Hello,

We grow onions, beet and beans under contract, and blanket spraying costs us too much herbicide. We want a solar field robot that drives itself along the rows, finds the weeds and sprays each one singly. We would build 25 a year for ourselves and neighbouring growers.

Each pass should cover at least 1.75 m of bed, deal with 3000 weeds an hour and place the spray within 20 mm. The crop stands up to 250 mm high. The robot should keep up 0.4 m/s, climb a 10% slope on soft soil and turn on the spot at the row's end. Our beds need front wheel tracks from 1.8 to 2.0 m, and the rear wheels must also be adjustable to run between rows.

It carries 30 litres of mix with 2% herbicide. One person changes the containers, so none may weigh over 20 kg full. Our filling station uses canister caps with the 50 mm DIN thread.

Our other machines run on 24 V, so please stay with that. Plan for an average draw of 205 W, and for 3 hours of work without sun. It lives outdoors in rain, dust and summer heat.

For the trailer it must be no wider than 2.5 m, no higher than 1.7 m when packed, and no heavier than 150 kg without liquid. We load it with a hook. People walk beside it, so we want a stop button at the front and at the rear that halts everything and cuts the drive power.

The works cost should stay under 22,000 euros each, with no more than 30,000 euros of tooling in all.

Our implement works has machining, sheet metal, welding, paint and assembly shops. Regular suppliers do castings, forgings, plastics, printed parts, extrusions, gears, springs and electronics.

Regards,
Purchasing, growers' machinery group

The designer's answer:

**From bed and weather to loads**

1. **Loads.** At 130 kg dry plus 30 kg of mix, the robot weighs 1570 N. A 10% slope takes 156 N, and soft soil at a rolling coefficient of 0.12 takes 188 N. That is 344 N, or 40 N m at each of two driven wheels of 235 mm radius. I estimate the centre of mass at 340 mm behind the front axle and 965 mm up with full tanks, still to be tested. Each front wheel then carries about 610 N. I add 300 N sideways at the ground.

**Reaching every weed**

2. **Arms, not a boom.** A boom that hits within 20 mm needs a nozzle every 40 mm: 1750/40 gives 44 nozzles and valves. Two moving arms need four valves.

3. **Two deltas, not one.** One delta would have to reach 875 mm to each side. With ball joints that tilt 40°, its rods would be 875/sin 40° = 1360 mm long, more than the 1080 mm between shoulders and ground. Two deltas, 485 mm to each side of the middle, reach 500 mm each way and cover 1970 mm together. Their 820 mm rods tilt asin(500/820) = 37.6°.

4. **Shoulders.** All six are alike: a 24 V, 100 W servo with a 30:1 gearhead gives 6 N m, 15 N m peak. I estimate the tool and rods at under 1 kg. Even if one 435 mm arm held all of it level, that takes 4.3 N m. The remaining 10.7 N m swings that mass through 60° in about 0.3 s, before counting the inertia of arm and motor. Two 6001 bearings carry each 12 mm shaft. The brakes hold the arms, and absolute encoders save a homing run.

5. **Joints that let go.** Nylon sockets snap over 10 mm steel balls, and springs draw each pair of rods together. In a collision they pop off.

6. **Camera on a mast.** From 2.2 m up, 1970 mm of bed fills 47° of view; from the deck it would fill 73°. The camera looks about 0.9 m ahead of the axle, which leaves 3.5 s at 0.4 m/s before the middle of the nearer arm's base arrives. The mast folds back for the trailer. Disc springs at its pivot give 9 N m of friction against about 7 from its weight when level, by my estimate; whether it stays where it is let go with wet washers is to be tested.

**Rolling between the rows**

7. **Two driven wheels and two casters.** A steered axle cannot turn on the spot, and four steered wheels need extra drives. Here the difference in wheel speed steers.

8. **Drive.** Each 160 W gearmotor gives 50 N m against the 40 needed, and 20.7 rpm gives 0.51 m/s. Two 6205 bearings, 31 mm apart, carry the overhung wheel. The worst sees 610 × 77/31 + 300 × 235/31, about 3.8 kN, half its static rating.

9. **Legs.** Each is a 60 × 60 × 3 tube of 6061. Below its brackets it takes 300 × 0.79 + 610 × 0.118 = 309 N m, which gives 25 MPa. The brackets clamp into slotted rails, so the front track slides from 1750 to 2100 mm. The rear track slides from 760 to 1400 mm.

10. **Caster posts.** With empty tanks and casters swung forward, each carries about 260 N. I take 500 N for bumps and 200 N of drag. The 40 × 40 × 4 post sees 322 N m at its plate, or 51 MPa. Welded 6061 yields at about 100; fatigue of the weld has still to be worked out.

**Sun, battery and mass**

11. **The panels are the deck.** Two bought 190 W panels cover 205 W with 54% of their rating. They fall outward by 1.2°, so rain runs off, but for some 56 mm behind the frame's 1.2 mm lip, which needs drain clips that aren't in the model yet.

12. **Battery.** Three hours take 615 Wh. A 25.6 V, 27 Ah lithium iron phosphate battery holds 691 Wh in 7 kg. Lead-acid, used to half its charge, would weigh about 35 kg and bring the robot to 158 kg. The battery hangs at the tail, where it balances the tanks.

13. **Aluminium frame.** I estimate frame and spine at 31 kg. The same sections in steel would add 59 kg and miss the limit.

14. **Tanks.** Two 15 litre tanks weigh about 17 kg each when full. They slide in from the front, dock on dry-break sockets and are held by quarter-turn latches.

**Few tools for 25 a year**

- Frame: sawn 6063 tube and slotted profile, drilled in jigs and TIG welded.
- Trays, brackets and covers: 5052 sheet, laser cut and bent where needed, with no tools of their own.
- Nose: vacuum-formed ASA, 3 mm, which needs one raised tool; an injection mould over 2 m wide would break the tooling budget. Its ledge has 11 mm holes round 6 mm sleeves, which take 2.5 mm of growth, or 33 K at the ends; a dark nose in the sun can warm more. The outer band screws have only 0.5 mm, or 11 K. Slots for both must be sized before release.
- Tanks: rotationally moulded HDPE, parted through the neck so that each half forms half of the thread.
- Hood, sockets, knobs and valve pots: sintered PA12.
- Shafts, hubs and bearing housings: turned or milled; a housing's seats are cut in one chucking or set-up, a shaft's are ground.
- Bought: panels, battery, wheels, gearmotors, drivers, computer, camera, pumps, valves, bearings and seals.

**Leads, hoses and the stop circuit**

- Most of the electronics lie in a sealed bay, 212 mm wide, between the spine rails. All leads but the satellite antenna's enter through glands.
- One 8 mm hybrid lead runs down each leg, with a loop that lets the track be set.
- Two hoses follow one rod of each arm, and the valve lead follows its neighbour.
- The camera's lead passes the mast's hinge through two grommets; a loop under the deck takes up its slack.
- Either stop button makes the drivers ramp down over 0.4 s and close the brakes. After 0.5 s two contactors cut the drive power.

**Order of assembly and service**

1. Weld and coat the frame; fit glands and lifting bars; slide in the slot nuts.
2. Hang the tank trays, then the delta bases with their shoulders; add rods, platforms and springs.
3. Build each wheel drive on the bench, draw the motor's lead through the leg, slide the drive in under it, and bolt on legs and casters.
4. Fit boards and harness, then battery tray and battery.
5. Screw on the nose, lay the panels, close the spine and raise the mast.
6. Slide in the tanks, prove the stop circuit and calibrate.

For service, the battery slides out backward once two strap screws and two terminal bolts are out, and a wheel motor's plug lies under a cap with one screw.

**Check against the brief**

The changes named under crop and under rain, dust and heat are not in the model below yet. They hold up the release, but the one under crop falls away if the buyer answers that the rows clear the motors.

- Width covered, 1.75 m: met, 1970 mm.
- Driving along the rows and finding weeds: camera, receiver and computer are fitted; their software isn't shown and must be proved.
- 3000 weeds an hour: to be tested. Each arm has 2.4 s per weed. The full strip is clear of legs and tyres at every track only over 100 mm of travel, which a weed crosses in 0.25 s at 0.4 m/s. Further forward the controller must know the track and keep the right arm off its leg.
- Spray within 20 mm: to be tested.
- Crop of 250 mm: met under the arms, where the spray cups lift to 303 mm. Missed beside the wheels: the motor caps hang 192 mm above the ground and reach 178 mm inboard of the tyres, so they brush a tall row there. Raising the motors takes a chain or gears down to each axle, with more mass and cost, so I ask the buyer: can the rows, leaves included, keep 180 mm from the tyres?
- 0.4 m/s: met, 0.51.
- 10% slope: met on paper, 425 N against 344; the tyres' grip on soft soil is to be tested.
- Turning on the spot: met on paper, 425 × 0.875 = 372 N m at the narrowest track against at most 188 × 1.51 = 284 N m of rolling drag.
- Tracks: met, front 1750 to 2100 mm; the rear is adjustable.
- 30 litres: to be checked with water; the tanks are filled close to the brim.
- Containers under 20 kg: met, about 17. The 50 mm DIN neck: met.
- 24 V: met. 205 W average: to be tested. Three hours without sun: met at that draw with a new battery, 3.4; below 89% of its capacity it must be replaced.
- Rain, dust and heat: not met yet; the panels need their drain clips and the nose its slots, and then all three are to be tested.
- Width: met, 2210 mm over the tyres at the widest track. Packed height: met, about 1480 mm, at the mast's brace. Mass: met, 130 kg.
- Hook: met, with the mast raised or folded; four M10 eyes, each good for 170 kg at 45° by DIN 580, are tied through the spine to bars under its rails. At 22 mm from the middle, like the rear pair, the front eyes would stand 2 mm from the folded mast, which would block their holes. They stand at 68 mm, which leaves a hook 38 mm beside the laid stay and 48 mm beside the mast. The stay lies on a rubber buffer of its own.
- Stop buttons front and rear: fitted; the function is to be tested.
- Cost and tooling: not costed; both must be set against the 22,000 and 30,000 euros before release. Six equal shoulders, bought panels as deck, and sheet, tube and sintered parts serve them.

One more trade-off is braking. The casters lift at 1570 × 340/965 = 553 N. Rated torque brakes with 425 N and peak torque with 596 N, and soft soil adds its 188 N, so the ramp stays well below rated torque. The drivers are set to spread it over 0.4 s: 160 × 0.51/0.4 = 204 N, or 360 N down a 10% slope. If the power fails, the spring-applied brakes close with no ramp, so they are ordered to slip at 29 N m at each wheel. That is 2 × 29/0.235 = 247 N at the tyres together: above the 156 N of a 10% slope, and below 553 − 188 = 365 N. That stop must be tested downhill with full tanks.

design.py (build123d, millimetres) builds the pieces and their assembly, and ends with product, the parts list, where each made piece names the folder of its shop programs. Its other words: bodies: what moves as one, the first standing still; joins: how the copies of a body hold; joints: a tree, each at 0 in the pose drawn; stops: copies that meet at the end of a range; loops: pins that close a linkage; followers: pushed along until they touch; rolls: how it runs on the floor; springs: their two ends; cables: drawn only; order: each copy with the way it comes from, and how far; show: about six seconds of the product at work; along: threaded on before the wire is fixed; carries: the load of its use; yearly: how many are made in a year; spec: the ratings, loads, sizes and flows of such a product; drives: what moves each axis; tools: tool points with their payload. Part 1 of 5:

FILE: design.py
"""Solar weeding field robot: a table of two solar panels on two driven wheels and two casters, with two delta arms that spray weeds."""

import math
from collections import namedtuple

from build123d import *


# The nose points to -y, and the origin lies on the ground under the middle of the front axle.

# ---------------------------------------------------------------- stock and standards
THIN, SHEET, PLATE, THICK = 1.9, 3.04, 4.76, 6.35  # aluminium sheet and plate
BEND_R = {THIN: 2, SHEET: 4}  # inside radius
PITCH = {3: 0.5, 4: 0.7, 5: 0.8, 6: 1, 8: 1.25, 10: 1.5}
CLEAR = {3: 3.4, 4: 4.5, 5: 5.5, 6: 6.6, 8: 9, 10: 11}
BEARINGS = {6001: (12, 28, 8, 17.1), 6004: (20, 42, 12, 27), 6205: (25, 52, 15, 33.6)}  # bore, outside, width, inner ring
CLINCH = {5: (6.4, 8.7, 2), 6: (8.7, 11, 4)}  # hole, body, height
COUNTERSINK = 13.44  # ISO 10642 M6
RIVET_NUT_HOLE, RIVET_NUT_HEAD = 11, 1.5  # M8
FLUSH_NUTS = {4: (6, 10.5, 4.5), 5: (7, 12.5, 5.5)}  # rivet nuts with small countersunk heads: hole, length, thread
TIGHT, SEAT_PLAY, END_PLAY = 0.01, 0.025, 0.2  # bearings: k5 on the shaft, G7 and retaining compound in the housing, and along the axis
WASHER = 2  # ISO 7093 M8
STANDOFF_D, STANDOFF_L = 4.2, 10
Gland = namedtuple("Gland", "flats high thread nut_flats nut_high cable ways")
GLANDS = {12: Gland(15, 21, 8, 18, 5, 5, 1), 16: Gland(19, 23, 8, 22, 5, 8, 1), 25: Gland(30, 30, 9, 32, 6, 3, 6)}  # EN 62444, pitch 1.5
GLAND_PLAY, GLAND_RING = 0.3, 5.5  # in its hole; the circle that the ways of a multiple seal lie on
SIDES = (-1, 1)
X, Y, Z = Vector(1, 0, 0), Vector(0, 1, 0), Vector(0, 0, 1)
ON_FLOOR = (Align.CENTER, Align.CENTER, Align.MIN)

# ---------------------------------------------------------------- frame
HALF_WIDTH = 1100
FRAME_TOP, FRAME_FRONT, FRAME_REAR = 1238, -260, 1300
TUBE_WALL = 2
SIDE_RAIL_W, SIDE_RAIL_H = 40, 50
BEAM_L = 2 * (HALF_WIDTH - SIDE_RAIL_W)
FRONT_BEAM, FRONT_BEAM_Y = 40, -256
RAIL, RAIL_Y = 40, 150  # slotted rails before and behind the legs
REAR_RAIL_H = 80
RAIL_WALLS = {RAIL: (TUBE_WALL, TUBE_WALL), REAR_RAIL_H: (2.5, 4)}  # all round, and in the slotted face
SLOT_W, SLOT_LIP, SLOT_ROOM, SLOT_DEPTH = 10.2, 4, 20, 17  # slot 10 for M8 slot nuts
SLOT_DOOR, SLOT_DOOR_L, SLOT_DOOR_X = 19.5, 215, {RAIL: 0, REAR_RAIL_H: 920}  # the window that nuts and bars go in by
CLAMP_BAR, CLAMP_BAR_END = (18, 8), 8
ARM_BEAM_W, ARM_BEAM_H, ARM_BEAM_Y = 30, 80, (400, 795)
SPINE_HALF, SPINE_RAIL_W, SPINE_H = 131, 25, 50
SPINE_TOP = FRAME_TOP + SPINE_H
SPINE_SCREW_X, FLOOR_HALF = SPINE_HALF - SPINE_RAIL_W / 2, SPINE_HALF - SPINE_RAIL_W
FLOOR_TOP = FRAME_TOP + SHEET
COVER_HALF = 146
FRONT_CAP_L, REAR_CAP_L, CAP_GAP = 38, 6, 1
LID_Y, SEAM, SEAM_SEAL = (132, 1036), 4, 5  # the seal between two covers is squeezed 20%
MAST_BASE_Y, TAIL_Y = (-258, LID_Y[0] - SEAM), (LID_Y[1] + SEAM, FRAME_REAR + REAR_CAP_L)
MAST_BASE_SCREWS, LID_SCREWS, TAIL_SCREWS = (-215, -60, 100), (160, 440, 730, 1010), (1070, 1255)
LIGHT_TUBE, LIGHT_WALL = 20, 1.5  # panel ledges and upper arms
EYE_X, EYE_Y, EYE_OD, EYE_ID = (68, 22), (97, 1115), 45, 25  # DIN 580 M10; at the front, hooks fit beside the folded mast and its stay
EYE_PILLAR, LIFTING_BAR = 17, (40, 15)  # each eye is tied through the spine to a bar under its rails
BULKHEAD_Y, BULKHEAD_LIP, BULKHEAD_GAP = (-205, 1292), 13, 2.8  # the ends of the sealed bay; their gaskets are squeezed 30%
DOME_Y = 1260

# ---------------------------------------------------------------- solar deck
PANEL_W, PANEL_L, PANEL_H = 942, 1528, 25
PANEL_X, PANEL_Y = 605, 506
TAPE_W, TAPE_H, TAPE_SQUEEZE, GASKET_H = 12, 3, 0.4, 4  # the tape bonds the panels; the gasket under the covers is squeezed to 2.4
PANEL_FALL = math.degrees(math.atan(LIGHT_TUBE / (PANEL_W - TAPE_W)))
PANEL_Z = FRAME_TOP + LIGHT_TUBE / 2 + TAPE_H - TAPE_SQUEEZE
CLAMP_Y, CLAMP_X, CLAMP_W = (60, 1085), 1091, 30

# ---------------------------------------------------------------- nose
NOSE_FRONT, NOSE_WALL, NOSE_EDGE, NOSE_DRAFT = -438, 3, 8, 3
NOSE_TOP, BAND_TOP, BAND_BOTTOM, NOSE_BOTTOM = 1241.9, 1146, 1078, 990
NOSE_SLOPE = 33
FACET_X, FACET_ANGLE = 820, 29  # the swept ends
BELLY_HALF, TIP_BOTTOM = 860, 1186
NOTCH_HALF, NOTCH_DEPTH, NOTCH_R = 157, 58, 120
# round recesses: x, z, diameter
NOTCH_DIMPLES = [(0, 1146, 48), (0, 1086, 48), (63, 1137, 38), (63, 1090, 38), (113, 1130, 26), (113, 1093, 26)]
FACET_DIMPLES = [(889, 1141, 52), (930, 1086, 52), (948, 1163, 46), (981, 1123, 44), (994, 1186, 36), (1024, 1157, 34), (1036, 1203, 26), (1056, 1180, 24), (1066, 1215, 18), (1081, 1199, 16)]
DIMPLE_DEPTH, DIMPLE_EDGE = 0.22, 5  # depth as a part of the diameter
BAND_SCREW_X, BAND_SCREW_Z, RECESS_D, RECESS_DEPTH = (177, 641), 1112, 22, 5
LEDGE_W, LEDGE_SCREW_X, LEDGE_SCREW_Y = 33, (165, 465, 765, 1045), -270
LEDGE_SLEEVE, LEDGE_HOLE, LEDGE_WASHER, BAND_WASHER = (6, 4), 11, 1.2, 1.5  # the nose's ends move 2 with the weather
BAY_X, BAY_W, BAY_BOTTOM, BAY_TOP, BAY_R = 395, 360, 1037, 1196, 10
CONTROL_UP, CONTROL_L, CONTROL_W = 110, 146, 60  # up the slope from the band
STOP_AT, STOP_HOLE = (-42, 0), 22.3
KEYPAD_X, KEYPAD_PITCH, BUTTON_HOLE = 38, 20, 12.2
BUTTONS_AT = [(KEYPAD_X + u * KEYPAD_PITCH, v * KEYPAD_PITCH) for u, v in ((0, 0), (-1, 0), (0, -1), (1, 0), (0, 1))]  # start, and four to drive it by hand
STANDBY_AT, STANDBY_HOLE = (-10, -16), 16.2
KNOB_UP, KNOB_D, KNOB_H, KNOB_REACH = 132, 88, 30, 62
KNOB_PIVOT, KNOB_PIVOT_L, KNOB_INSERT, KNOB_PLAY = 10, 16, (9, 13), 0.1  # shoulder screw ISO 7379 with M8
KNOB_HOLE, LATCH_PLATE, LATCH_BOND = 15.5, (440, 58), 0.2
BUSH_FLANGE, BUSH_SCREW = (52, 6), 20
DETENT_R, DETENT_HOLE, DETENT_BALL, PLUNGER, PLUNGER_GAP = 14, 4, 6.5, (8, 9), 1

# ---------------------------------------------------------------- tanks, dosing and battery
TANK_W, TANK_BOTTOM, TANK_TOP, TANK_WALL, TANK_EDGE = 352, 1040, 1192, 3, 8
TANK_FRONT, TANK_REAR = NOSE_FRONT - 2, -78  # 15 litres; it stands proud, so that the latch bears on it and clears the nose
SCOOP_W, SCOOP_FLOOR, SCOOP_BACK = 184, 1152, -376
GRIP_W, GRIP_TOP, POCKET_EDGE = 186, 1110, 6
HANDLE_BACK, HANDLE_ROOM = -418, 120  # the fingers pass behind the bar between scoop and grip
FLUTE_R, FLUTE_L, FLUTE_DEPTH, FLUTE_X = 25, 265, 7, 59
NECK_D, NECK_L, NECK_Z, NECK_PITCH, NECK_BORE, NECK_ROOT = 50, 22, 1078, 4, 38, 2  # canister thread DIN 50
TRAY_FRONT, TRAY_REAR, TRAY_FLANGE = -366, 55, 26
TRAY_LIP, TRAY_LIP_PLAY, TANK_KEY_Y = (-335, -292), 1.5, -315  # lips over the tank; a screw head that only its bottom flute passes
TRAY_BOLT_X = BAY_W / 2 + 18
DOCK_Y, DOCK_HOLE = -22, 16.5
PUMP_AT, PUMP_FEET, STRAINER_AT, STRAINER_FEET = (-100, -20), 100, (105, -20), 60
BATTERY, BATTERY_FRONT, BATTERY_FLOOR = (276, 140, 155), 1140, 920  # at the tail, where it balances the tanks
BATTERY_REAR, BATTERY_TRAY_HALF, BATTERY_BOLT_Y = BATTERY_FRONT + BATTERY[1], BATTERY[0] / 2 + 1, (1165, 1235)
BATTERY_LEDGE, BATTERY_WING, WING_X = 34, 54, 170
STRAP_W, STRAP_Z = 40, 1035
CHARGER, CHARGER_Z = (130, 100, 30), 1160
AERIAL_AT, AERIAL_BRACKET_W = (0, -100, 997), 40
BREAKERS, BREAKER_H = {"Main breaker": (WING_X, 1122), "Charge breaker": (WING_X, 1075), "Panel isolator": (-WING_X, 1122)}, 45  # their handles face the rear
# ---------------------------------------------------------------- driven legs; along the axle, sizes count from the leg's middle outward
LEG_X, LEG, LEG_WALL, LEG_TOP = 882, 60, 3, 1170
TRACK_RANGE = (-125, 50)  # track 1750 to 2100
WHEEL_D, WHEEL_W, WHEEL_OUT, RIM_D, LUGS, LUG_H = 470, 110, 118, 254, 22, 14  # tyre 4.00-10
AXLE_Z = WHEEL_D / 2
BRACKET_BOTTOM = 790
BRACKET_H = FRAME_TOP - RAIL - BRACKET_BOTTOM
BRACKET_SPLAY, BRACKET_TOE, BRACKET_KNEE = 57, 22, 290
BRACKET_WINDOW, BRACKET_EYE = (24, 80), (85, 6)  # the window's way from the bend and its tip; height and size of the splayed gusset's hole
TAB_L, TAB_W, TAB_HOLE, TAB_END = 56, 28, 15, 20
TAB_BLOCK, TAB_BLOCK_PLAY = (30, 10), 0.2
LEG_BOLT_Z = (830, 1140)
LEG_SLEEVE, LEG_SLEEVE_WALL, LEG_SLEEVE_L = 12, 1.5, LEG - 0.8  # the bolts grip the narrowest leg before they meet their sleeves
LEG_CABLE = 14  # the motor's lead passes inboard of the bolts
MOTOR_TUBE_D, MOTOR_TUBE_WALL, MOTOR_TUBE = 80, 4, (-62, 78)
CAP_D, CAP_AT, CAP_L, CAP_WALL = 85, -115, 77, 3  # with the cap off, the motor's tail and its socket stand free
CAP_SCREW = CAP_L - 12  # one screw from below
CARRIER, CARRIER_SEAT = (30, 88), 74
FLANGE_D, FLANGE_T, FLANGE_PCD = 104, 12, 92  # between tube and carrier, in the wheel's dish
WHEEL_BEARINGS = (33 + END_PLAY, 64)
WHEEL_SEAL = (30, 47, 7)
WHEEL_MOTOR_D, WHEEL_MOTOR_L, WHEEL_MOTOR_FLANGE, WHEEL_MOTOR_PCD = 52, 138, (71, 10), 62
GEARHEAD, MOTOR_SOCKET, MOTOR_PLUG = (62, 38), -96, (22, 34, 10)  # its output stages; across, along and high
MOTOR_FLANGE_T, MOTOR_PILOT = 6, 3
STUB_D, STUB_START, AXLE_END, END_WASHER = 16, 3, 123, 6
STUB_KEY, HUB_KEY = (5, 5, 20, 3, 16), (8, 7, 25, 4, 107)  # DIN 6885: width, height, length, depth in the shaft, place
HUB, HUB_D, HUB_FLANGE, HUB_FLANGE_D, WHEEL_PCD, RIM_DISC = (91, 124), 50, 12, 100, 80, 3

# ---------------------------------------------------------------- casters
POST_X, POST, POST_WALL, POST_BOTTOM = 497, 40, 4, 428
POST_PLATE_W, POST_PLATE_T, POST_BOLT_X = 100, 12, 36
POST_Y = FRAME_REAR + POST_PLATE_T + POST / 2
CASTER_RANGE = (-117, 203)  # track 760 to 1400: at the narrowest the two tyres still swing past each other
CROWN_W, CROWN_L, CROWN_H, CROWN_TOP = 109, 60, 47, 422
CROWN_SCREW_Y, CROWN_COVER_X, CROWN_MOUTH = 14, 32, 36
SPACER_D, SPACER_L = 26, 17
SPINDLE_PLUG, SPINDLE_SCREWS, PLUG_PLAY = 60, (12, 48), 0.4
TRAIL, CASTER_D, CASTER_W, CASTER_RIM_D = 180, 380, 85, 208  # tyre 3.00-8
CASTER_HUB = CROWN_W - 2 * SPACER_L

# ---------------------------------------------------------------- mast; along it, sizes count from its pivot
MAST, MAST_LEAN, MAST_PIVOT_Y, PIVOT_Z, MAST_L = 30, 5, -277, 1320, 875
DECK = SPINE_TOP + PLATE
BRACE_H, BRACE_FOOT, BRACE_HEAD, BRACE_FLANGE = 182, 77, 16, 16
LUG_W, FRICTION_WASHER = 24, 0.5
DISC_SPRING = (8.2, 16, 0.9, 0.09)  # DIN 2093 A 16: its cone of 0.35 is squeezed to this; two nested give 2 kN, and 9 N m at the pivot
GUIDE_UP, GUIDE_H, GUIDE_SCREW = 154, 32, 24  # behind the brace
STAY_FOOT_Y, STAY_PIN, STAY_BAR_W, STAY_HEAD_W, STAY_KNEE = -19, 260, 18, 26, 125
HOOD_SOCKET, HOOD_NECK, HOOD_WALL, HOOD_BOLT, HOOD_COLLAR, HOOD_SLIT = 40, 42, 3, 14, 24, 2
HOOD_MOUTH, HOOD_TILT = (0, -63, 38), 18
HOOD_PROFILE = [(38, 0), (45, 25), (48, 55), (46, 90), (38, 120), (26, 142), (13, 153), (0, 156)]  # radius, height above the mouth
WINDOW_D, WINDOW_T, WINDOW_SEAT, CAMERA_SEAT, CAMERA_SCREW_X = 68, 2, 7, 50, 25
MAST_REST_Y, STAY_REST = 480, (27, 200)  # buffers on the lid; the stay's stands clear of the folded mast
MAST_OUTLET, MAST_OUTLET_D = 25, 20  # the camera's lead leaves by the rear wall, clear of the swinging foot
DECK_INLET_Y, DECK_INLET_D = MAST_PIVOT_Y + MAST_OUTLET, 16  # under the outlet of the folded mast

# ---------------------------------------------------------------- delta arms
# middle of the base, heading of the first upper arm, middle of the platform
DELTAS = {"left": ((-485, 710), 270, (-495, 200, 300)), "right": ((485, 485), 90, (500, 10, 290))}
# Each platform sweeps its strip, 500 to both sides, from the middle of its base to 100 behind it and up to 330 high: there the rods clear legs and tyres at every track.
# Further forward the right one can reach its leg, so the controller is given the track, and keeps it off.
CHAINS = (0, 120, 240)
SHOULDER_R, UPPER_ARM, FOREARM, ROD_GAP, PLATFORM_R = 185, 435, 820, 100, 58
SHOULDER_RANGE = (-12, 100)  # below level; the edges of a strip 1000 wide ask 97 at the ground
BASE_TOP = FRAME_TOP - ARM_BEAM_H - RIVET_NUT_HEAD
BASE_BOLTS = [(DELTAS["left"][0][1] - y, s * across) for y, across in zip(ARM_BEAM_Y, (30, 90)) for s in SIDES]
BLOCK_W, BLOCK_RISE, BLOCK = 52, 70, (11, 55)  # along the shaft from the arm's middle
BLOCK_SCREWS, BLOCK_DOWELS = [(-16, 33), (16, 33)], [(0, 20), (0, 46)]
DOWEL_FIT, DOWEL_SLOT_L = 4.02, 7  # in the base, a hole places each block by its first dowel, and a slot in line with it clocks it by the second
SHOULDER_BEARINGS, SHOULDER_SEAL, SHAFT = (19.5, 44 - END_PLAY), (12, 22, 7), (-10, 76)
ARM_KEY, SERVO_KEY = (4, 4, 16, 2.5, 0), (4, 4, 16, 2.5, 65)  # DIN 6885
SERVO_D, SERVO_L, SERVO_FLANGE, SERVO_HOLES = 42, 150, 48, 38
BUFFER_D, BUFFER_L, STOP_PIN = 10, 10, (6, 24)
SPIGOT, SPIGOT_L = LIGHT_TUBE - 2 * LIGHT_WALL - 0.4, 36  # bond line 0.2
ARM_TUBE = (48, UPPER_ARM - 30)
ARM_PINS = (ARM_TUBE[0] + SPIGOT_L / 2, ARM_TUBE[1] - SPIGOT_L / 2)
BOSS_R, CLAMP_LUG, CLAMP_LUG_H, CLAMP_SCREW, SLIT = 16, 32, 20, 23, 1.6
BALL_D, STUD_REACH, STUD_THREAD, ROD_D, ROD_START, SOCKET_L = 10, 16, 8, 8, 18, 42
STUD_NECK, STUD_BLEND, STUD_HEX, SOCKET_LIP = 4, 1, (11, 3), 1.6
BALL_SWING = 40  # from square, which the slim neck and the shallow socket allow
CROSSBAR = ROD_GAP - 2 * STUD_REACH
SPRING_AT, SPRING_EYE, SPRING_D, SPRING_WIRE = 36, 10, 7, 0.8
SPRING_L = ROD_GAP - 2 * SPRING_EYE
PLATFORM_T, PLATFORM_EAR = 10, 7
POT_D, POT_H, POT_WALL, POT_SCREW_R, POT_PLUG_X = 84, 60, 2.5, 35, -22
VALVE_Y, CUP_D, CUP_H = 13, 56, 22
NOZZLE_L, NOZZLE_THREAD = 19, 7  # the valve's outlet goes through the platform into the nozzle

# ---------------------------------------------------------------- electrics in the spine
# size across, along and high; places
MODULES = {
    "Satellite receiver": ((90, 60, 22), [(0, -140)]),
    "Vision computer": ((140, 100, 30), [(0, -5)]),
    "Servo driver": ((56, 80, 22), [(-66, 422), (66, 422), (-66, 545), (0, 545), (66, 545), (-66, 701), (0, 701), (66, 701)]),
    "Brake chopper": ((56, 80, 22), [(0, 422)]),
    "Safety relay": ((90, 100, 22), [(-55, 1030)]),
    "Contactor": ((44, 60, 30), [(65, 1110), (65, 1020)]),
}
MODULE_EAR, MODULE_FOOT = 8, 3
BOARDS = {"Power board": ((200, 130), 885), "Valve board": ((130, 80), 305), "Controller board": ((120, 80), 212)}  # size, place along the spine
BOARD_T, BOARD_INSET = 1.6, 5
MOTOR_GLAND = 60  # from the middle of an arm's driver
FLOOR_GLANDS = {  # thread and place
    "buttons": (25, -78, -106), "front stop": (12, -90, -66), "aerial": (12, 0, -82), "left pump": (12, -90, -10), "right pump": (12, 90, -10),
    "driver 1": (16, -88, 35), "driver 2": (16, 88, 35), "left valves": (12, -30, 623), "right valves": (12, 30, 623),
    **{f"driver {k}": (16, x, y + (MOTOR_GLAND if k < 6 else -MOTOR_GLAND)) for k, (x, y) in enumerate(MODULES["Servo driver"][1][2:], 3)},
    "rear stop": (12, -55, 1215), "battery minus": (16, 0, 1215), "battery plus": (16, 65, 1215),
}
VENT_AT, CAMERA_GLAND = (78, -106), (58, 20)  # in the floor; in the front bulkhead, over the floor
OUTLETS = ("driver 3", "driver 6", "driver 1", "controller", "driver 4", "chopper", "driver 7", "valve board", "computer", "driver 2", "driver 8", "driver 5")
SOCKETS = {  # upright keyed sockets and two studs, from each board's middle
    "Power board": {"safety relay": (-40, 52), "battery minus": (0, 36), "contactor 1": (28, 54), "contactor 2": (46, 54), "drives": (65, 36), "taps": (88, 44),
                    **{name: (15 * k - 82.5, -50) for k, name in enumerate(OUTLETS)}},
    "Valve board": {"supply": (22.5, 28), "left pump": (-45, -28), "right pump": (45, -28), "left valves": (-45, 28), "right valves": (45, 28), "controller": (-20, -28)},
    "Controller board": {"supply": (-37.5, 30), "valve board": (-20, 30), "drivers": (52, 14), "computer": (0, -30), "buttons": (-36, -30)},
}


# ================================================================ features
Bore = namedtuple("Bore", "at along d depth kind pitch sink", defaults=("plain", None, COUNTERSINK))  # kind: plain, reamed, sunk, tapped (through) or blind (tapped)


def facing(at, way, x=None):
    """The place at a point whose z axis is the given way."""
    return Plane(origin=at, z_dir=way, x_dir=x).location


def polar(radius, angle):
    return radius * math.cos(math.radians(angle)), radius * math.sin(math.radians(angle))


def spot(place, x=0, y=0, z=0):
    return (place * Pos(x, y, z)).position


def heading(place, way):
    return spot(place, *way) - place.position


def disc(d, z0, z1, mode=Mode.ADD):
    """A cylinder on the z axis."""
    add(Solid.make_cylinder(d / 2, z1 - z0, Plane.XY.offset(z0)), mode=mode)


def hexagon(flats, z0, z1, mode=Mode.ADD):
    with BuildSketch(Plane.XY.offset(z0)) as outline:
        RegularPolygon(flats / 2, 6, major_radius=False)
    extrude(outline.sketch, z1 - z0, mode=mode)


def turned(points, mode=Mode.ADD):
    """Revolves a half section of (radius, z) about the z axis."""
    with BuildSketch(Plane.XZ) as half:
        outline(points)
    revolve(half.sketch, Axis.Z, mode=mode)


def outline(points, mode=Mode.ADD):
    """A polygon in the open sketch; a third number rounds that corner."""
    area = sum(a[0] * b[1] - b[0] * a[1] for a, b in zip(points, [*points[1:], points[0]]))
    face = Face(Wire.make_polygon([(p[0], p[1], 0) for p in (points if area > 0 else points[::-1])]))
    for x, y, *radius in points:
        if radius and radius[0]:
            face = face.fillet_2d(radius[0], [min(face.vertices(), key=lambda v: math.hypot(v.X - x, v.Y - y))])
    add(face, mode=mode)


def both_sides(half):
    """The corners of an outline that is symmetric about its y axis."""
    return [*half, *[(-p[0], *p[1:]) for p in half[::-1] if p[0]]]


def inset(points, by):
    """The corners of an anticlockwise polygon whose sides have moved inward."""
    moved = []
    for before, here, after in zip([points[-1], *points], points, [*points[1:], points[0]]):
        a, b = (Z.cross(Vector(q[:2]) - Vector(p[:2])).normalized() for p, q in ((before, here), (here, after)))
        corner = Vector(here[:2]) + (a + b) * (by / (1 + a.dot(b)))
        moved.append((corner.X, corner.Y, *[r - math.copysign(1, a.cross(b).Z) * by for r in here[2:]]))
    return moved


def drill(bores):
    holes, ends = [], []
    for b in bores:
        mouth = Plane(origin=b.at, z_dir=b.along)
        holes.append(Solid.make_cylinder(b.d / 2, b.depth + 0.5, mouth.offset(-0.5)))
        if b.kind == "blind":  # the tap drill goes three pitches deeper
            ends.append(Solid.make_cylinder((b.d - PITCH[b.d]) / 2, b.depth + 3 * PITCH[b.d], mouth))
        if b.kind == "sunk":
            ends.append(Solid.make_cone(b.sink / 2, 0, b.sink / 2, mouth))
    for cuts in filter(None, (holes, ends)):
        add(cuts, mode=Mode.SUBTRACT)


def flush_nut_bore(at, along, d):
    hole = FLUSH_NUTS[d][0]
    return Bore(at, along, hole, TUBE_WALL, "sunk", sink=hole + 1)


def tube(plane, w, h, wall, start, end):
    with BuildSketch(plane.offset(start)) as section:
        Rectangle(w, h)
        Rectangle(w - 2 * wall, h - 2 * wall, mode=Mode.SUBTRACT)
    extrude(section.sketch, end - start)


def wall(plane, t, corners, holes=(), windows=()):
    """A flat of sheet on the plane, with holes (x, y, diameter) and windows."""
    with BuildSketch(plane) as flat:
        outline(corners)
        for window in windows:
            outline(window, Mode.SUBTRACT)
        for x, y, d in holes:
            with Locations((x, y)):
                Circle(d / 2, mode=Mode.SUBTRACT)
    extrude(flat.sketch, t, dir=plane.z_dir)


def bend_axis(plane, t, a, b, angle):
    start, end = (plane.from_local_coords((*p, t + BEND_R[t] if angle > 0 else -BEND_R[t])) for p in (a, b))
    return Axis(start, (end - start) * angle)


def past_bend(plane, t, a, b, angle):
    """The plane of the flange that is bent up from the edge a to b, and lies to its left: x runs along the edge from a, y up the flange."""
    axis = bend_axis(plane, t, a, b, angle)
    start, end = (plane.from_local_coords(p) for p in (a, b))
    about = Axis((0, 0, 0), axis.direction)
    return Plane(axis.position + (start - axis.position).rotate(about, abs(angle)), x_dir=end - start, z_dir=plane.z_dir.rotate(about, abs(angle)))


def bend(plane, t, a, b, angle):
    """Adds the bend at the edge a to b, and gives its flange's plane."""
    edge = Face(Wire.make_polygon([plane.from_local_coords((*p, z)) for p, z in ((a, 0), (b, 0), (b, t), (a, t))]))
    add(Solid.revolve(edge, abs(angle), bend_axis(plane, t, a, b, angle)))
    return past_bend(plane, t, a, b, angle)


def tongue(length, height, radius=4):
    """The corners of a plain flange."""
    return [(0, 0), (length, 0), (length, height, radius), (0, height, radius)]


def keyseat(shaft_d, key):
    """A keyway on the +x side of a shaft along z."""
    width, _, length, depth, at = key
    with BuildSketch(Plane.YZ.offset(shaft_d / 2 - depth)) as slot:
        with Locations((0, at)):
            SlotOverall(length, width, rotation=90)
    extrude(slot.sketch, depth, mode=Mode.SUBTRACT)


def keyway_top(shaft_d, key):
    return shaft_d / 2 - key[3] + key[1] + 0.3


def keyed_bore(d, key, z0, z1):
    with BuildSketch(Plane.XY.offset(z0)) as bore:
        Circle(d / 2)
        Rectangle(keyway_top(d, key), key[0], align=(Align.MIN, Align.CENTER))
    extrude(bore.sketch, z1 - z0, mode=Mode.SUBTRACT)


# ================================================================ nose, tanks and camera hood
RISE = math.tan(math.radians(NOSE_SLOPE))
SLOPE = Pos(0, NOSE_FRONT, BAND_TOP) * Rot(NOSE_SLOPE, 0, 0)  # the nose's upper face: y runs up it
CONTROLS = SLOPE * Pos(0, CONTROL_UP, 0)
CONTROL_HOLES = [(*STOP_AT, STOP_HOLE), (*STANDBY_AT, STANDBY_HOLE), *[(*p, BUTTON_HOLE) for p in BUTTONS_AT]]
LEDGE = Pos(0, FRAME_FRONT, NOSE_TOP) * Rot(NOSE_DRAFT, 0, 0)
LEDGE_SCREWS = [LEDGE * Pos(s * x, LEDGE_SCREW_Y - FRAME_FRONT, 0) for s in SIDES for x in LEDGE_SCREW_X]
LEDGE_NUTS = [Pos(s * x, LEDGE_SCREW_Y, FRAME_TOP) for s in SIDES for x in LEDGE_SCREW_X]
BAND_SCREWS = [facing((s * x, NOSE_FRONT + RECESS_DEPTH, BAND_SCREW_Z), -Y) for s in SIDES for x in BAND_SCREW_X]
NOSE_BORES = [
    *[Bore(p.position, heading(p, -Z), LEDGE_HOLE, NOSE_WALL + 1) for p in LEDGE_SCREWS],
    *[Bore(p.position, Y, 7, NOSE_WALL + 1) for p in BAND_SCREWS],
    *[Bore(spot(CONTROLS, x, y), heading(SLOPE, -Z), math.ceil(2 * d) / 2, NOSE_WALL + 1) for x, y, d in CONTROL_HOLES],
    *[Bore(spot(SLOPE, s * BAY_X, KNOB_UP), heading(SLOPE, -Z), KNOB_HOLE, NOSE_WALL + 1) for s in SIDES],
    *[Bore(spot(SLOPE, s * BAY_X, KNOB_UP + t * BUSH_SCREW), heading(SLOPE, -Z), CLEAR[5], NOSE_WALL + 1) for s in SIDES for t in SIDES],
]


def nose_body(under=0, rear=FRAME_FRONT - 0.5):
    """The nose as a solid, so far under its skin; the forming tool is the one under the wall."""
    lean, sweep, notch = math.tan(math.radians(NOSE_DRAFT)), math.tan(math.radians(FACET_ANGLE)), NOTCH_DEPTH / NOTCH_HALF
    depth, beyond = FRAME_FRONT - NOSE_FRONT, 40
    brow, chin = ((high - lean * depth) / (RISE - lean) for high in (NOSE_TOP - BAND_TOP, BAND_BOTTOM - NOSE_BOTTOM))
    back = FRAME_FRONT + beyond
    side = [(NOSE_FRONT, BAND_TOP), (NOSE_FRONT, BAND_BOTTOM), (NOSE_FRONT + chin, BAND_BOTTOM - chin * RISE), (back, NOSE_BOTTOM - lean * beyond), (back, NOSE_TOP + lean * beyond), (NOSE_FRONT + brow, BAND_TOP + brow * RISE)]
    tip = NOSE_FRONT + (HALF_WIDTH - FACET_X) * sweep
    plan = both_sides([(0, NOSE_FRONT + NOTCH_DEPTH, NOTCH_R), (NOTCH_HALF, NOSE_FRONT, 40), (FACET_X, NOSE_FRONT, 40), (HALF_WIDTH + lean * (tip - FRAME_FRONT), tip), (HALF_WIDTH + lean * beyond, back)])
    cheek = Vector(TIP_BOTTOM - NOSE_BOTTOM, 0, BELLY_HALF - HALF_WIDTH).normalized() - Y * lean
    with BuildPart() as body:
        with BuildSketch(Plane.YZ):
            outline(inset(side, under))
        extrude(amount=HALF_WIDTH + beyond, both=True)
        with BuildSketch():
            outline(inset(plan, under))
        extrude(amount=NOSE_TOP + beyond, mode=Mode.INTERSECT)
        for s in SIDES:  # the ends rise from the belly to the tips
            split(bisect_by=Plane((s * BELLY_HALF, FRAME_FRONT, NOSE_BOTTOM), z_dir=(s * cheek.X, cheek.Y, cheek.Z)).offset(-under), keep=Keep.BOTTOM)
        fillet([e for e in body.edges() if e.center().Y < back - under - 1], NOSE_EDGE - under)
        split(bisect_by=Plane((0, rear, 0), z_dir=Y), keep=Keep.BOTTOM)
        floor = NOTCH_DEPTH - NOTCH_R * (math.hypot(1, notch) - 1)
        recesses = [(x, min(NOTCH_DEPTH - x * notch, floor), z, d, -notch if x else 0) for x, z, d in NOTCH_DIMPLES] + [(x, (x - FACET_X) * sweep, z, d, sweep) for x, z, d in FACET_DIMPLES]
        balls = []
        for x, y, z, d, turn in recesses:
            deep = DIMPLE_DEPTH * d
            radius = (d * d / 4 + deep * deep) / (2 * deep)
            centres = [Vector(s * x, NOSE_FRONT + y, z) + Vector(s * turn, -1, 0).normalized() * (radius - deep) for s in (SIDES if x else [1])]
            balls += [Solid.make_sphere(radius + under, Plane(centre, x_dir=-Y)) for centre in centres]
        add(balls, mode=Mode.SUBTRACT)
        rims = body.edges(Select.NEW)
        with Locations(*[p * Pos(0, 0, -under) for p in BAND_SCREWS]):
            Cone(RECESS_D / 2 - 4 + 0.45 * under, RECESS_D / 2 + 4 + 0.45 * under, 2 * RECESS_DEPTH, align=ON_FLOOR, mode=Mode.SUBTRACT)
        fillet([*rims, *body.edges(Select.NEW)], DIMPLE_EDGE - under)
    return body.part


def make_nose():
    with BuildPart() as nose:
        add(nose_body())
        add(nose_body(NOSE_WALL, FRAME_FRONT + 10), mode=Mode.SUBTRACT)
        with BuildSketch(Plane.XZ):  # tank bays
            with Locations(*[(s * BAY_X, (BAY_BOTTOM + BAY_TOP) / 2) for s in SIDES]):
                RectangleRounded(BAY_W, BAY_TOP - BAY_BOTTOM, BAY_R)
        extrude(amount=1 - NOSE_FRONT, mode=Mode.SUBTRACT)
        drill(NOSE_BORES)
    return nose.part


def handle_pocket(under):
    """The scoop above the bar, the grip below it, and the way between them behind it."""
    scoop = both_sides([(SCOOP_W / 2 - 7, SCOOP_FLOOR, 22), (SCOOP_W / 2 + 6, TANK_TOP + 20)])
    grip = both_sides([(GRIP_W / 2 + 8, TANK_BOTTOM - 20), (GRIP_W / 2 - 2, GRIP_TOP, 20)])
    with BuildPart() as pocket:
        with BuildSketch(Plane.XZ.offset(-SCOOP_BACK)):
            for corners in (scoop, grip):
                outline(inset(corners, -under))
        extrude(amount=80, both=True)
        with BuildSketch(Plane.XY.offset(GRIP_TOP)):
            outline(inset(oblong(HANDLE_ROOM / 2, HANDLE_BACK, SCOOP_BACK + 40, 16), -under))
        extrude(amount=SCOOP_FLOOR - GRIP_TOP)
        fillet([e for face in pocket.faces().filter_by(Plane.XY) for way in face.inner_wires() for e in way.edges()], POCKET_EDGE - under)
        split(bisect_by=Plane((0, SCOOP_BACK + under, 0), z_dir=Y), keep=Keep.BOTTOM)
        fillet([e for e in pocket.edges().group_by(Axis.Y)[-1] if TANK_BOTTOM - 15 < e.center().Z < TANK_TOP + 15], 3 + under)
    return pocket.part


def tank_body(under=0):
    """The tank as a solid, so far under its skin. Its front carries on the faces of the nose."""
    side = [(TANK_FRONT, BAND_TOP), (TANK_FRONT, BAND_BOTTOM), (TANK_FRONT + (BAND_BOTTOM - TANK_BOTTOM) / RISE, TANK_BOTTOM), (TANK_REAR, TANK_BOTTOM), (TANK_REAR, TANK_TOP), (TANK_FRONT + (TANK_TOP - BAND_TOP) / RISE, TANK_TOP)]
    pocket, outside = handle_pocket(under), FLUTE_R - FLUTE_DEPTH
    flutes = [*[(s * FLUTE_X, TANK_BOTTOM - outside) for s in SIDES], *[(2 * k * FLUTE_X, TANK_TOP + outside) for k in (-1, 0, 1)]]
    with BuildPart() as flute:  # flutes stiffen the top and the bottom
        turned([(0, 0), (FLUTE_R + under, 0), (FLUTE_R + under, FLUTE_L + under, FLUTE_R - 1 + under), (0, FLUTE_L + under)])
    with BuildPart() as body:
        with BuildSketch(Plane.YZ):
            outline(inset(side, under))
        extrude(amount=TANK_W / 2 - under, both=True)
        fillet(body.edges(), TANK_EDGE - under)
        add(pocket, mode=Mode.SUBTRACT)
        fillet(body.edges(Select.NEW), POCKET_EDGE - under)
        add([facing((x, TANK_REAR, z), -Y, Z * (z - NECK_Z)) * flute.part for x, z in flutes], mode=Mode.SUBTRACT)
        fillet(body.edges(Select.NEW), POCKET_EDGE - under)
        with Locations(facing((0, TANK_REAR, NECK_Z), Y)):
            disc(NECK_D - 2 * under, -10, NECK_L - under)
        fillet(body.edges(Select.NEW), NECK_ROOT + under)
    return body.part


def make_tank():
    with BuildPart() as tank:
        add(tank_body())
        add(tank_body(TANK_WALL), mode=Mode.SUBTRACT)
        drill([Bore((0, TANK_REAR + NECK_L, NECK_Z), -Y, NECK_BORE, TANK_WALL + 1)])
    return tank.part


def make_latch_knob():
    """Its lobe lies on the tank's upper edge, and its ramped flanks draw the tank home; a quarter turn frees it."""
    (flange, seat), sole = BUSH_FLANGE, (NOSE_FRONT - TANK_FRONT) * math.sin(math.radians(NOSE_SLOPE)) + KNOB_PLAY
    with BuildPart() as lobe:
        with BuildSketch(Plane.XZ):
            outline(both_sides([(6, sole), (25, sole + 4), (25, 12)]))
        extrude(amount=KNOB_REACH)
        with BuildSketch():
            outline(both_sides([(15, -KNOB_REACH, 12), (24, -20)]))
        extrude(amount=KNOB_H, mode=Mode.INTERSECT)
    with BuildPart() as knob:
        turned([(0, 1), (KNOB_D / 2 - 8, 1), (KNOB_D / 2 - 8, 8), (KNOB_D / 2, 12, 3), (KNOB_D / 2 - 1, KNOB_H - 2, 7), (15, KNOB_H), (0, KNOB_H)])
        with PolarLocations(KNOB_D / 2 + 7, 12, 15):  # finger flutes
            disc(18, 9, KNOB_H, Mode.SUBTRACT)
        add(lobe.part)
        disc(flange + 2, 0, seat, Mode.SUBTRACT)  # it runs on the bush's flange
        with PolarLocations(16, 5, -30, 300):  # cored from below
            disc(12, 0, KNOB_H - 6, Mode.SUBTRACT)
        disc(KNOB_INSERT[0], 0, seat + KNOB_INSERT[1] + 2, Mode.SUBTRACT)  # heat-set insert M8
        with Locations((0, -DETENT_R)):
            disc(PLUNGER[0] + 2 * LATCH_BOND, 0, seat + PLUNGER_GAP + PLUNGER[1], Mode.SUBTRACT)  # the ball plunger is bonded in, down on the floor
    return knob.part


BUSH_END, BUSH_SPIGOT, BUSH_BORE = BUSH_FLANGE[1] + KNOB_PLAY - KNOB_PIVOT_L, KNOB_HOLE / 2 - 0.25, KNOB_PIVOT + 0.05
BUSH_OUTSIDE = [(BUSH_SPIGOT - 0.5, BUSH_END), (BUSH_SPIGOT, BUSH_END + 0.5), (BUSH_SPIGOT, 0), (BUSH_FLANGE[0] / 2, 0), (BUSH_FLANGE[0] / 2, BUSH_FLANGE[1] - 0.5), (BUSH_FLANGE[0] / 2 - 0.5, BUSH_FLANGE[1])]
BUSH_INSIDE = [(BUSH_BORE / 2, BUSH_FLANGE[1]), (BUSH_BORE / 2, BUSH_END + 0.4), (BUSH_BORE / 2 + 0.4, BUSH_END)]
BUSH_BORES = [*[Bore((0, s * BUSH_SCREW, BUSH_FLANGE[1]), -Z, 5, BUSH_FLANGE[1], "tapped") for s in SIDES], *[Bore((*polar(DETENT_R, a), BUSH_FLANGE[1]), -Z, DETENT_HOLE, BUSH_FLANGE[1]) for a in range(0, 360, 90)]]


def make_latch_bush():
    """Screwed through the skin, it alone sets the knob's play, and has a detent at each quarter turn"""
    with BuildPart() as bush:
        turned([*BUSH_OUTSIDE, *BUSH_INSIDE])
        drill(BUSH_BORES)
    return bush.part


def make_latch_plate():
    """Bonded under the skin, it carries a pull on the latched tank past both ends of the bay"""
    length, width = LATCH_PLATE
    with BuildPart() as plate:
        wall(Plane.XY, SHEET, oblong(length / 2, -width / 2, width / 2, 12), [(0, 0, KNOB_HOLE), *[(0, s * BUSH_SCREW, CLEAR[5]) for s in SIDES]])
    return plate.part


def make_control_plate():
    with BuildPart() as plate:
        with BuildSketch():
            SlotOverall(CONTROL_L, CONTROL_W)
        extrude(amount=THIN)
        drill([Bore((x, y, 0), Z, d, THIN) for x, y, d in CONTROL_HOLES])
    return plate.part


HOOD_AXIS = Pos(HOOD_MOUTH) * Rot(-HOOD_TILT, 0, 0)
MAST_CABLE_Y = 8.5  # the camera's lead passes behind the bolts


def hood_bullet(under=0, start=0):
    with BuildPart() as bullet:
        with BuildSketch(Plane.XZ):
            with BuildLine():
                top = HOOD_PROFILE[-1][1]
                crown = Spline([(max(r - under, 0), s * (1 - under / top)) for r, s in HOOD_PROFILE], tangents=[(0.35, 1), (-1, 0)], tangent_scalars=(1, 1))
                Polyline(crown @ 1, (0, 0), crown @ 0)
            make_face()
        revolve(axis=Axis.Z)
        if start:
            split(bisect_by=Plane.XY.offset(start))
    return HOOD_AXIS * Rot(0, 0, -90) * bullet.part


def make_camera_hood():
    """Origin: the mouth of the socket that takes the mast."""
    with BuildPart() as hood:
        for z, y, w, deep, r in ((20, 0, HOOD_NECK, HOOD_NECK, 9), (50, -7, 46, 56, 15), (85, -16, 58, 70, 25), (125, -20, 50, 62, 23)):
            with BuildSketch(Plane.XY.offset(z)):  # the neck flows into the back of the bullet
                with Locations((0, y)):
                    RectangleRounded(w, deep, r)
        loft()
        with BuildSketch():
            RectangleRounded(HOOD_NECK + 2, HOOD_NECK + 2, 9)
        extrude(amount=HOOD_COLLAR)
        with Locations((0, -HOOD_NECK / 2)):  # the slit lets the bolt draw the collar onto the mast
            Box(HOOD_SLIT, HOOD_NECK / 2, HOOD_COLLAR, align=ON_FLOOR, mode=Mode.SUBTRACT)
        add(hood_bullet())
        add(hood_bullet(HOOD_WALL, CAMERA_SEAT + 10), mode=Mode.SUBTRACT)
        with Locations(HOOD_AXIS):
            disc(WINDOW_D + 2, -1, WINDOW_SEAT, Mode.SUBTRACT)
            disc(WINDOW_D - 6, 0, CAMERA_SEAT, Mode.SUBTRACT)
            Box(31, 31, CAMERA_SEAT + 12, align=ON_FLOOR, mode=Mode.SUBTRACT)
        Box(MAST + 0.5, MAST + 0.5, HOOD_SOCKET, align=ON_FLOOR, mode=Mode.SUBTRACT)  # epoxy fills the gap, so that the camera keeps its aim
        drill([Bore((0, 3, HOOD_SOCKET - 4), (0, -0.12, 1), 16, 80), Bore((-HOOD_NECK, 0, HOOD_BOLT), X, CLEAR[5], 2 * HOOD_NECK)])
        drill([Bore(spot(HOOD_AXIS, s * CAMERA_SCREW_X, 0, CAMERA_SEAT), heading(HOOD_AXIS, Z), 2.3, 11) for s in SIDES])
    return hood.part


# ================================================================ frame and spine
SIDE_RAIL_X = HALF_WIDTH - SIDE_RAIL_W / 2
SIDE_RAIL_BORES = [flush_nut_bore((CLAMP_X - SIDE_RAIL_X, y, s * SIDE_RAIL_H / 2), -s * Z, 5) for y in CLAMP_Y for s in SIDES]  # the lower ones drain it


def make_side_rail():
    with BuildPart() as rail:
        tube(Plane.ZX, SIDE_RAIL_H, SIDE_RAIL_W, TUBE_WALL, FRAME_FRONT, FRAME_REAR)
        drill(SIDE_RAIL_BORES)
    return rail.part


TRAY_BOLTS_X = [s * BAY_X + t * TRAY_BOLT_X for s in SIDES for t in SIDES]
FRONT_BEAM_BORES = [
    *[flush_nut_bore((s * x, LEDGE_SCREW_Y - FRONT_BEAM_Y, FRONT_BEAM / 2), -Z, 4) for s in SIDES for x in LEDGE_SCREW_X],
    *[Bore((x, 0, -FRONT_BEAM / 2), Z, RIVET_NUT_HOLE, TUBE_WALL) for x in TRAY_BOLTS_X],
]


def make_front_beam():
    with BuildPart() as beam:
        tube(Plane.YZ, FRONT_BEAM, FRONT_BEAM, TUBE_WALL, -BEAM_L / 2, BEAM_L / 2)
        drill(FRONT_BEAM_BORES)
    return beam.part


def slots(width):
    return [RAIL * (k + 0.5) - width / 2 for k in range(width // RAIL)]


def slotted_section(width):
    """Outline and hollow of a light profile with closed faces, and a slot every 40 in its underside."""
    low, (t, face) = -RAIL / 2, RAIL_WALLS[width]
    slot = [(SLOT_W / 2, low), (SLOT_W / 2, low + SLOT_LIP), (SLOT_ROOM / 2, low + SLOT_LIP), (SLOT_ROOM / 2, low + SLOT_DEPTH - 5), (SLOT_ROOM / 2 - 5, low + SLOT_DEPTH)]
    back = [(SLOT_ROOM / 2 + t, low + face), (SLOT_ROOM / 2 + t, low + SLOT_DEPTH - 4), (SLOT_ROOM / 2 - 4, low + SLOT_DEPTH + t)]
    along = lambda half: [(at + x, y) for at in slots(width) for x, y in both_sides(half)[::-1]]
    return ([(-width / 2, low), *along(slot), (width / 2, low), (width / 2, -low), (-width / 2, -low)],
            [(t - width / 2, low + face), *along(back), (width / 2 - t, low + face), (width / 2 - t, -low - t), (t - width / 2, -low - t)])


def rail_vents(width):
    """Behind each window, for welding."""
    return [Bore((SLOT_DOOR_X[width] + s * SLOT_DOOR_L / 4, y, SLOT_DEPTH - RAIL / 2), Z, 4, RAIL_WALLS[width][0]) for s in SIDES for y in slots(width)]


def slotted_rail(width):
    skin, hollow = slotted_section(width)
    with BuildPart() as rail:
        with BuildSketch(Plane.YZ):
            outline(skin)
            outline(hollow, Mode.SUBTRACT)
        extrude(amount=BEAM_L / 2, both=True)
        with BuildSketch(Plane.XY.offset(-RAIL / 2)):
            with Locations(*[(SLOT_DOOR_X[width], y) for y in slots(width)]):
                SlotOverall(SLOT_DOOR_L, SLOT_DOOR)
        extrude(amount=SLOT_LIP + 1, mode=Mode.SUBTRACT)
        drill(rail_vents(width))
    return rail.part


def make_track_rail():
    return slotted_rail(RAIL)


def make_rear_rail():
    return slotted_rail(REAR_RAIL_H)


def clamp_bar_bores(span):
    return [Bore((s * span / 2, 0, 0), Z, 8, CLAMP_BAR[1], "tapped") for s in SIDES]


def clamp_bar(span):
    """It slides in a rail's slot, and two screws draw it against the lips."""
    with BuildPart() as bar:
        Box(round(span) + 2 * CLAMP_BAR_END, *CLAMP_BAR, align=ON_FLOOR)
        drill(clamp_bar_bores(span))
    return bar.part


def delta_base_place(side):
    (x, y), first_arm, _ = DELTAS[side]
    return Pos(x, y, BASE_TOP - THICK) * Rot(0, 0, first_arm)


ARM_BEAM_NUTS = [spot(delta_base_place(side), *p) for side in DELTAS for p in BASE_BOLTS]
ARM_BEAM_BORES = [Bore((round(p.X), 0, -ARM_BEAM_H / 2), Z, RIVET_NUT_HOLE, TUBE_WALL) for p in ARM_BEAM_NUTS if round(p.Y) == ARM_BEAM_Y[0]]


def make_arm_beam():
    with BuildPart() as beam:
        tube(Plane.YZ, ARM_BEAM_W, ARM_BEAM_H, TUBE_WALL, -BEAM_L / 2, BEAM_L / 2)
        drill(ARM_BEAM_BORES)
    return beam.part


COVER_SCREWS = (*MAST_BASE_SCREWS, *LID_SCREWS, *TAIL_SCREWS)
SPINE_RAIL_BORES = [*[flush_nut_bore((0, y, SPINE_H / 2), -Z, 5) for y in COVER_SCREWS], *[Bore((0, y, -SPINE_H / 2), Z, RIVET_NUT_HOLE, TUBE_WALL) for y in BATTERY_BOLT_Y]]


def make_spine_rail():
    with BuildPart() as rail:
        tube(Plane.ZX, SPINE_H, SPINE_RAIL_W, TUBE_WALL, FRAME_FRONT, FRAME_REAR)
        drill(SPINE_RAIL_BORES)
    return rail.part


PANEL_LEDGE = (PANEL_Y - PANEL_L / 2, FRAME_REAR - 10)


def make_panel_ledge():
    with BuildPart() as ledge:
        tube(Plane.ZX, LIGHT_TUBE, LIGHT_TUBE, LIGHT_WALL, *PANEL_LEDGE)
    return ledge.part


def module_screws(size):
    return [(0, s * (size[1] + MODULE_EAR) / 2) for s in SIDES]


def board_screws(size):
    return [(s * (size[0] / 2 - BOARD_INSET), t * (size[1] / 2 - BOARD_INSET)) for s in SIDES for t in SIDES] + [(0, 0)]


def oblong(half, y0, y1, radius=4):
    return both_sides([(half, y0, radius), (half, y1, radius)])


FLOOR_BORES = [
    *[Bore((x + u, y + v, SHEET), -Z, 3, SHEET, "tapped") for size, places in MODULES.values() for x, y in places for u, v in module_screws(size)],
    *[Bore((u, y + v, SHEET), -Z, STANDOFF_D, SHEET) for size, y in BOARDS.values() for u, v in board_screws(size)],
]


def make_spine_floor():
    holes = [*[(x, y, d + GLAND_PLAY) for d, x, y in FLOOR_GLANDS.values()], (*VENT_AT, BUTTON_HOLE), *[(s * x, y, CLEAR[10]) for s in SIDES for x, y in zip(EYE_X, EYE_Y)]]
    with BuildPart() as floor:
        wall(Plane.XY, SHEET, oblong(FLOOR_HALF, FRAME_FRONT, FRAME_REAR, 2), holes)
        drill(FLOOR_BORES)
    return floor.part


def bulkhead(holes):
    """Welded tight across the spine, with a lip for a gasket. Origin: the middle of its foot"""
    top = SPINE_TOP - FLOOR_TOP - BULKHEAD_GAP - THIN - BEND_R[THIN]
    with BuildPart() as plate:
        wall(Plane.XY, THIN, oblong(FLOOR_HALF, 0, top, 0), holes)
        wall(bend(Plane.XY, THIN, (-FLOOR_HALF, top), (FLOOR_HALF, top), 90), THIN, tongue(2 * FLOOR_HALF, BULKHEAD_LIP, 0))
    return plate.part


def make_front_bulkhead():
    return bulkhead([(-CAMERA_GLAND[0], CAMERA_GLAND[1], 12 + GLAND_PLAY)])


def make_rear_bulkhead():
    return bulkhead([])


PILLAR_L = SPINE_TOP - FLOOR_TOP
PILLAR_BORES = [Bore((0, 0, 0), Z, 10, 19, "blind"), Bore((0, 0, PILLAR_L), -Z, 10, 14, "blind")]
LIFTING_BAR_BORES = [Bore((s * x, 0, 0), Z, CLEAR[10], LIFTING_BAR[1]) for s in SIDES for x in EYE_X]  # one bar serves both ends


def make_eye_pillar():
    with BuildPart() as pillar:
        hexagon(EYE_PILLAR, 0, PILLAR_L)
        drill(PILLAR_BORES)
    return pillar.part


def make_lifting_bar():
    with BuildPart() as bar:
        Box(2 * SPINE_HALF, *LIFTING_BAR, align=ON_FLOOR)
        drill(LIFTING_BAR_BORES)
    return bar.part


def cover_holes(places):
    return [(s * SPINE_SCREW_X, y, CLEAR[5]) for s in SIDES for y in places]


def make_spine_lid():
    with BuildPart() as lid:
        wall(Plane.XY, THIN, oblong(COVER_HALF, *LID_Y), [*cover_holes(LID_SCREWS), (0, MAST_REST_Y, CLEAR[5]), (*STAY_REST, CLEAR[5])])
    return lid.part

def make_tail_plate():
    with BuildPart() as plate:
        wall(Plane.XY, PLATE, oblong(COVER_HALF, *TAIL_Y), [*cover_holes(TAIL_SCREWS), (0, DOME_Y, DOCK_HOLE), *[(s * EYE_X[1], EYE_Y[1], CLEAR[10]) for s in SIDES]])
    return plate.part


def make_spine_nose():
    """The hump behind the control plate, bonded to the nose's ledge. Origin: the rear edge of that ledge."""
    lean, top = math.tan(math.radians(NOSE_DRAFT)), SPINE_TOP - NOSE_TOP - CAP_GAP
    with BuildPart() as cap:
        with BuildSketch(Plane.YZ):
            outline([(-CAP_GAP, -CAP_GAP * lean), (-CAP_GAP, top), (-FRONT_CAP_L, top), (-FRONT_CAP_L, -4.5), (-LEDGE_W, -LEDGE_W * lean)])
        extrude(amount=SPINE_HALF, both=True)
        fillet(cap.edges().filter_by(Axis.Z).group_by(Axis.Y)[0], 6)
        with BuildSketch(Plane.XY.offset(top - 3)), Locations((0, -(FRONT_CAP_L + CAP_GAP) / 2)):
            RectangleRounded(2 * SPINE_HALF - 12, FRONT_CAP_L - CAP_GAP - 12, 3)
        extrude(amount=-SPINE_H, mode=Mode.SUBTRACT)
        with BuildSketch(Plane.XY.offset(top)):  # room for the loop of the camera's lead
            RectangleRounded(120, 32, 8)
        extrude(amount=-32, mode=Mode.SUBTRACT)
        with Locations(*[(s * SPINE_HALF / 2, -FRONT_CAP_L, -4) for s in SIDES]):  # drains
            Box(8, 16, 8, mode=Mode.SUBTRACT)
    return cap.part


def make_spine_tail():
    with BuildPart() as cap:
        Box(2 * SPINE_HALF, REAR_CAP_L, SPINE_H, align=(Align.CENTER, Align.MAX, Align.CENTER))
        fillet(cap.edges().group_by(Axis.Y)[0], 3)
        for s in SIDES:  # hollow plugs that go into the spine's rails, bedded in sealant
            tube(Plane((s * SPINE_SCREW_X, 0, 0), x_dir=Z, z_dir=Y), SPINE_H - 2 * TUBE_WALL - 1.2, SPINE_RAIL_W - 2 * TUBE_WALL - 1.2, 3, 0, 18)
    return cap.part


def make_deck_fascia():
    """It closes the step between the nose and a panel. Origin: on the frame's top, in its middle."""
    edge = lambda x: (x, PANEL_Z + PANEL_H - (x - PANEL_X) * math.tan(math.radians(PANEL_FALL)) - FRAME_TOP, 2)
    inner, outer = SPINE_HALF + 1, PANEL_X + PANEL_W / 2
    with BuildPart() as fascia:
        wall(Plane.XY, THIN, [(inner, 0), (outer, 0), edge(outer), edge(inner)])
    return fascia.part


def make_panel_clamp():
    """Origin: under its screw."""
    edge = PANEL_X + PANEL_W / 2 + 1.5 + THIN + BEND_R[THIN] - CLAMP_X
    glass = PANEL_Z + PANEL_H - (PANEL_W / 2 - 0.5) * math.tan(math.radians(PANEL_FALL)) - FRAME_TOP
    rise, half = glass - THIN - 2 * BEND_R[THIN], CLAMP_W / 2
    with BuildPart() as clamp:
        wall(Plane.XY, THIN, [(edge, -half), (HALF_WIDTH - CLAMP_X, -half, 3), (HALF_WIDTH - CLAMP_X, half, 3), (edge, half)], [(0, 0, CLEAR[5])])
        upright = bend(Plane.XY, THIN, (edge, -half), (edge, half), 90)
        wall(upright, THIN, tongue(CLAMP_W, rise, 0))
        wall(bend(upright, THIN, (0, rise), (CLAMP_W, rise), PANEL_FALL - 90), THIN, tongue(CLAMP_W, 9, 3))
    return clamp.part


# ================================================================ trays under the deck
def make_tank_tray():
    """Origin: under the middle of the bay, on the line of the axle."""
    half, rise = BAY_W / 2 - BEND_R[THIN], FRAME_TOP - RAIL - TANK_BOTTOM - 2 * BEND_R[THIN] - THIN
    guide = TANK_TOP + TRAY_LIP_PLAY - TANK_BOTTOM - 2 * BEND_R[THIN]
    lip = [(TRAY_LIP[0], guide - 20, 5), (TRAY_LIP[0], guide), (TRAY_LIP[1], guide), (TRAY_LIP[1], guide - 20, 4)]
    with BuildPart() as tray:
        feet = [(x + s * span / 2, y, CLEAR[4]) for (x, y), span in ((PUMP_AT, PUMP_FEET), (STRAINER_AT, STRAINER_FEET)) for s in SIDES]
        wall(Plane.XY, THIN, oblong(half, TRAY_FRONT, TRAY_REAR, 0), [*feet, (FLUTE_X, TANK_KEY_Y, CLEAR[5])], [oblong(half - 70, TANK_KEY_Y + 25, TANK_REAR - 40, 25)])
        for s in SIDES:
            start, end = (TRAY_FRONT, TRAY_REAR)[::-s]
            side, along = bend(Plane.XY, THIN, (s * half, start), (s * half, end), 90), lambda y: abs(y - start)
            ears = [(FRONT_BEAM_Y, rise - RIVET_NUT_HEAD), (-RAIL_Y, rise)]
            top = [corner for y, h in ears for corner in ((y - 25, h - 20, 5), (y - 25, h), (y + 25, h), (y + 25, h - 20, 5))]
            wall(side, THIN, [(along(y), *rest) for y, *rest in [(TRAY_FRONT, 0), (TRAY_FRONT, rise - 40, 10), *lip, *top, (TRAY_REAR, 25, 10), (TRAY_REAR, 0)]])
            wall(bend(side, THIN, *sorted((along(y), guide) for y in TRAY_LIP), 90), THIN, tongue(TRAY_LIP[1] - TRAY_LIP[0], TRAY_FLANGE))
            for y, h in ears:
                ear = bend(side, THIN, (along(y) - 25, h), (along(y) + 25, h), -90)
                wall(ear, THIN, tongue(50, TRAY_FLANGE), [(25, TRAY_BOLT_X - BAY_W / 2 - THIN - BEND_R[THIN], CLEAR[8])])
    return tray.part


def nose_bracket(reach):
    """An angle on the tray's wall, with a clinch nut behind the nose's band. Origin: that nut's axis, on the front face."""
    edge, length = reach - SHEET - BEND_R[SHEET], TRAY_FRONT + 40 - NOSE_FRONT - RECESS_DEPTH - NOSE_WALL
    with BuildPart() as bracket:
        wall(Plane.XY, SHEET, [(-13, -18, 8), (edge, -18), (edge, 18), (-13, 18, 8)])
        wall(bend(Plane.XY, SHEET, (edge, 18), (edge, -18), 90), SHEET, tongue(36, length))
        drill(NOSE_BRACKET_BORES)
    return bracket.part


NOSE_BRACKET_BORES = [Bore((0, 0, 0), Z, CLINCH[6][0], SHEET)]


def make_inner_nose_bracket():
    return nose_bracket(BAY_X - BAY_W / 2 - THIN - BAND_SCREW_X[0])


def make_outer_nose_bracket():
    return nose_bracket(BAND_SCREW_X[1] - BAY_X - BAY_W / 2 - THIN)


def make_dock_bracket():
    """Origin: the coupling's axis, on the face toward the tank."""
    foot = TANK_BOTTOM - NECK_Z + SHEET + BEND_R[SHEET]
    with BuildPart() as bracket:
        wall(Plane.XY, SHEET, both_sides([(25, foot), (25, 20, 12)]), [(0, 0, DOCK_HOLE)])
        wall(bend(Plane.XY, SHEET, (25, foot), (-25, foot), 90), SHEET, tongue(50, 24))
    return bracket.part


BATTERY_TRAY_BORES = [Bore((s * WING_X, STRAP_Z - BATTERY_FLOOR, THIN + BATTERY[1]), -Z, CLINCH[5][0], THIN) for s in SIDES]
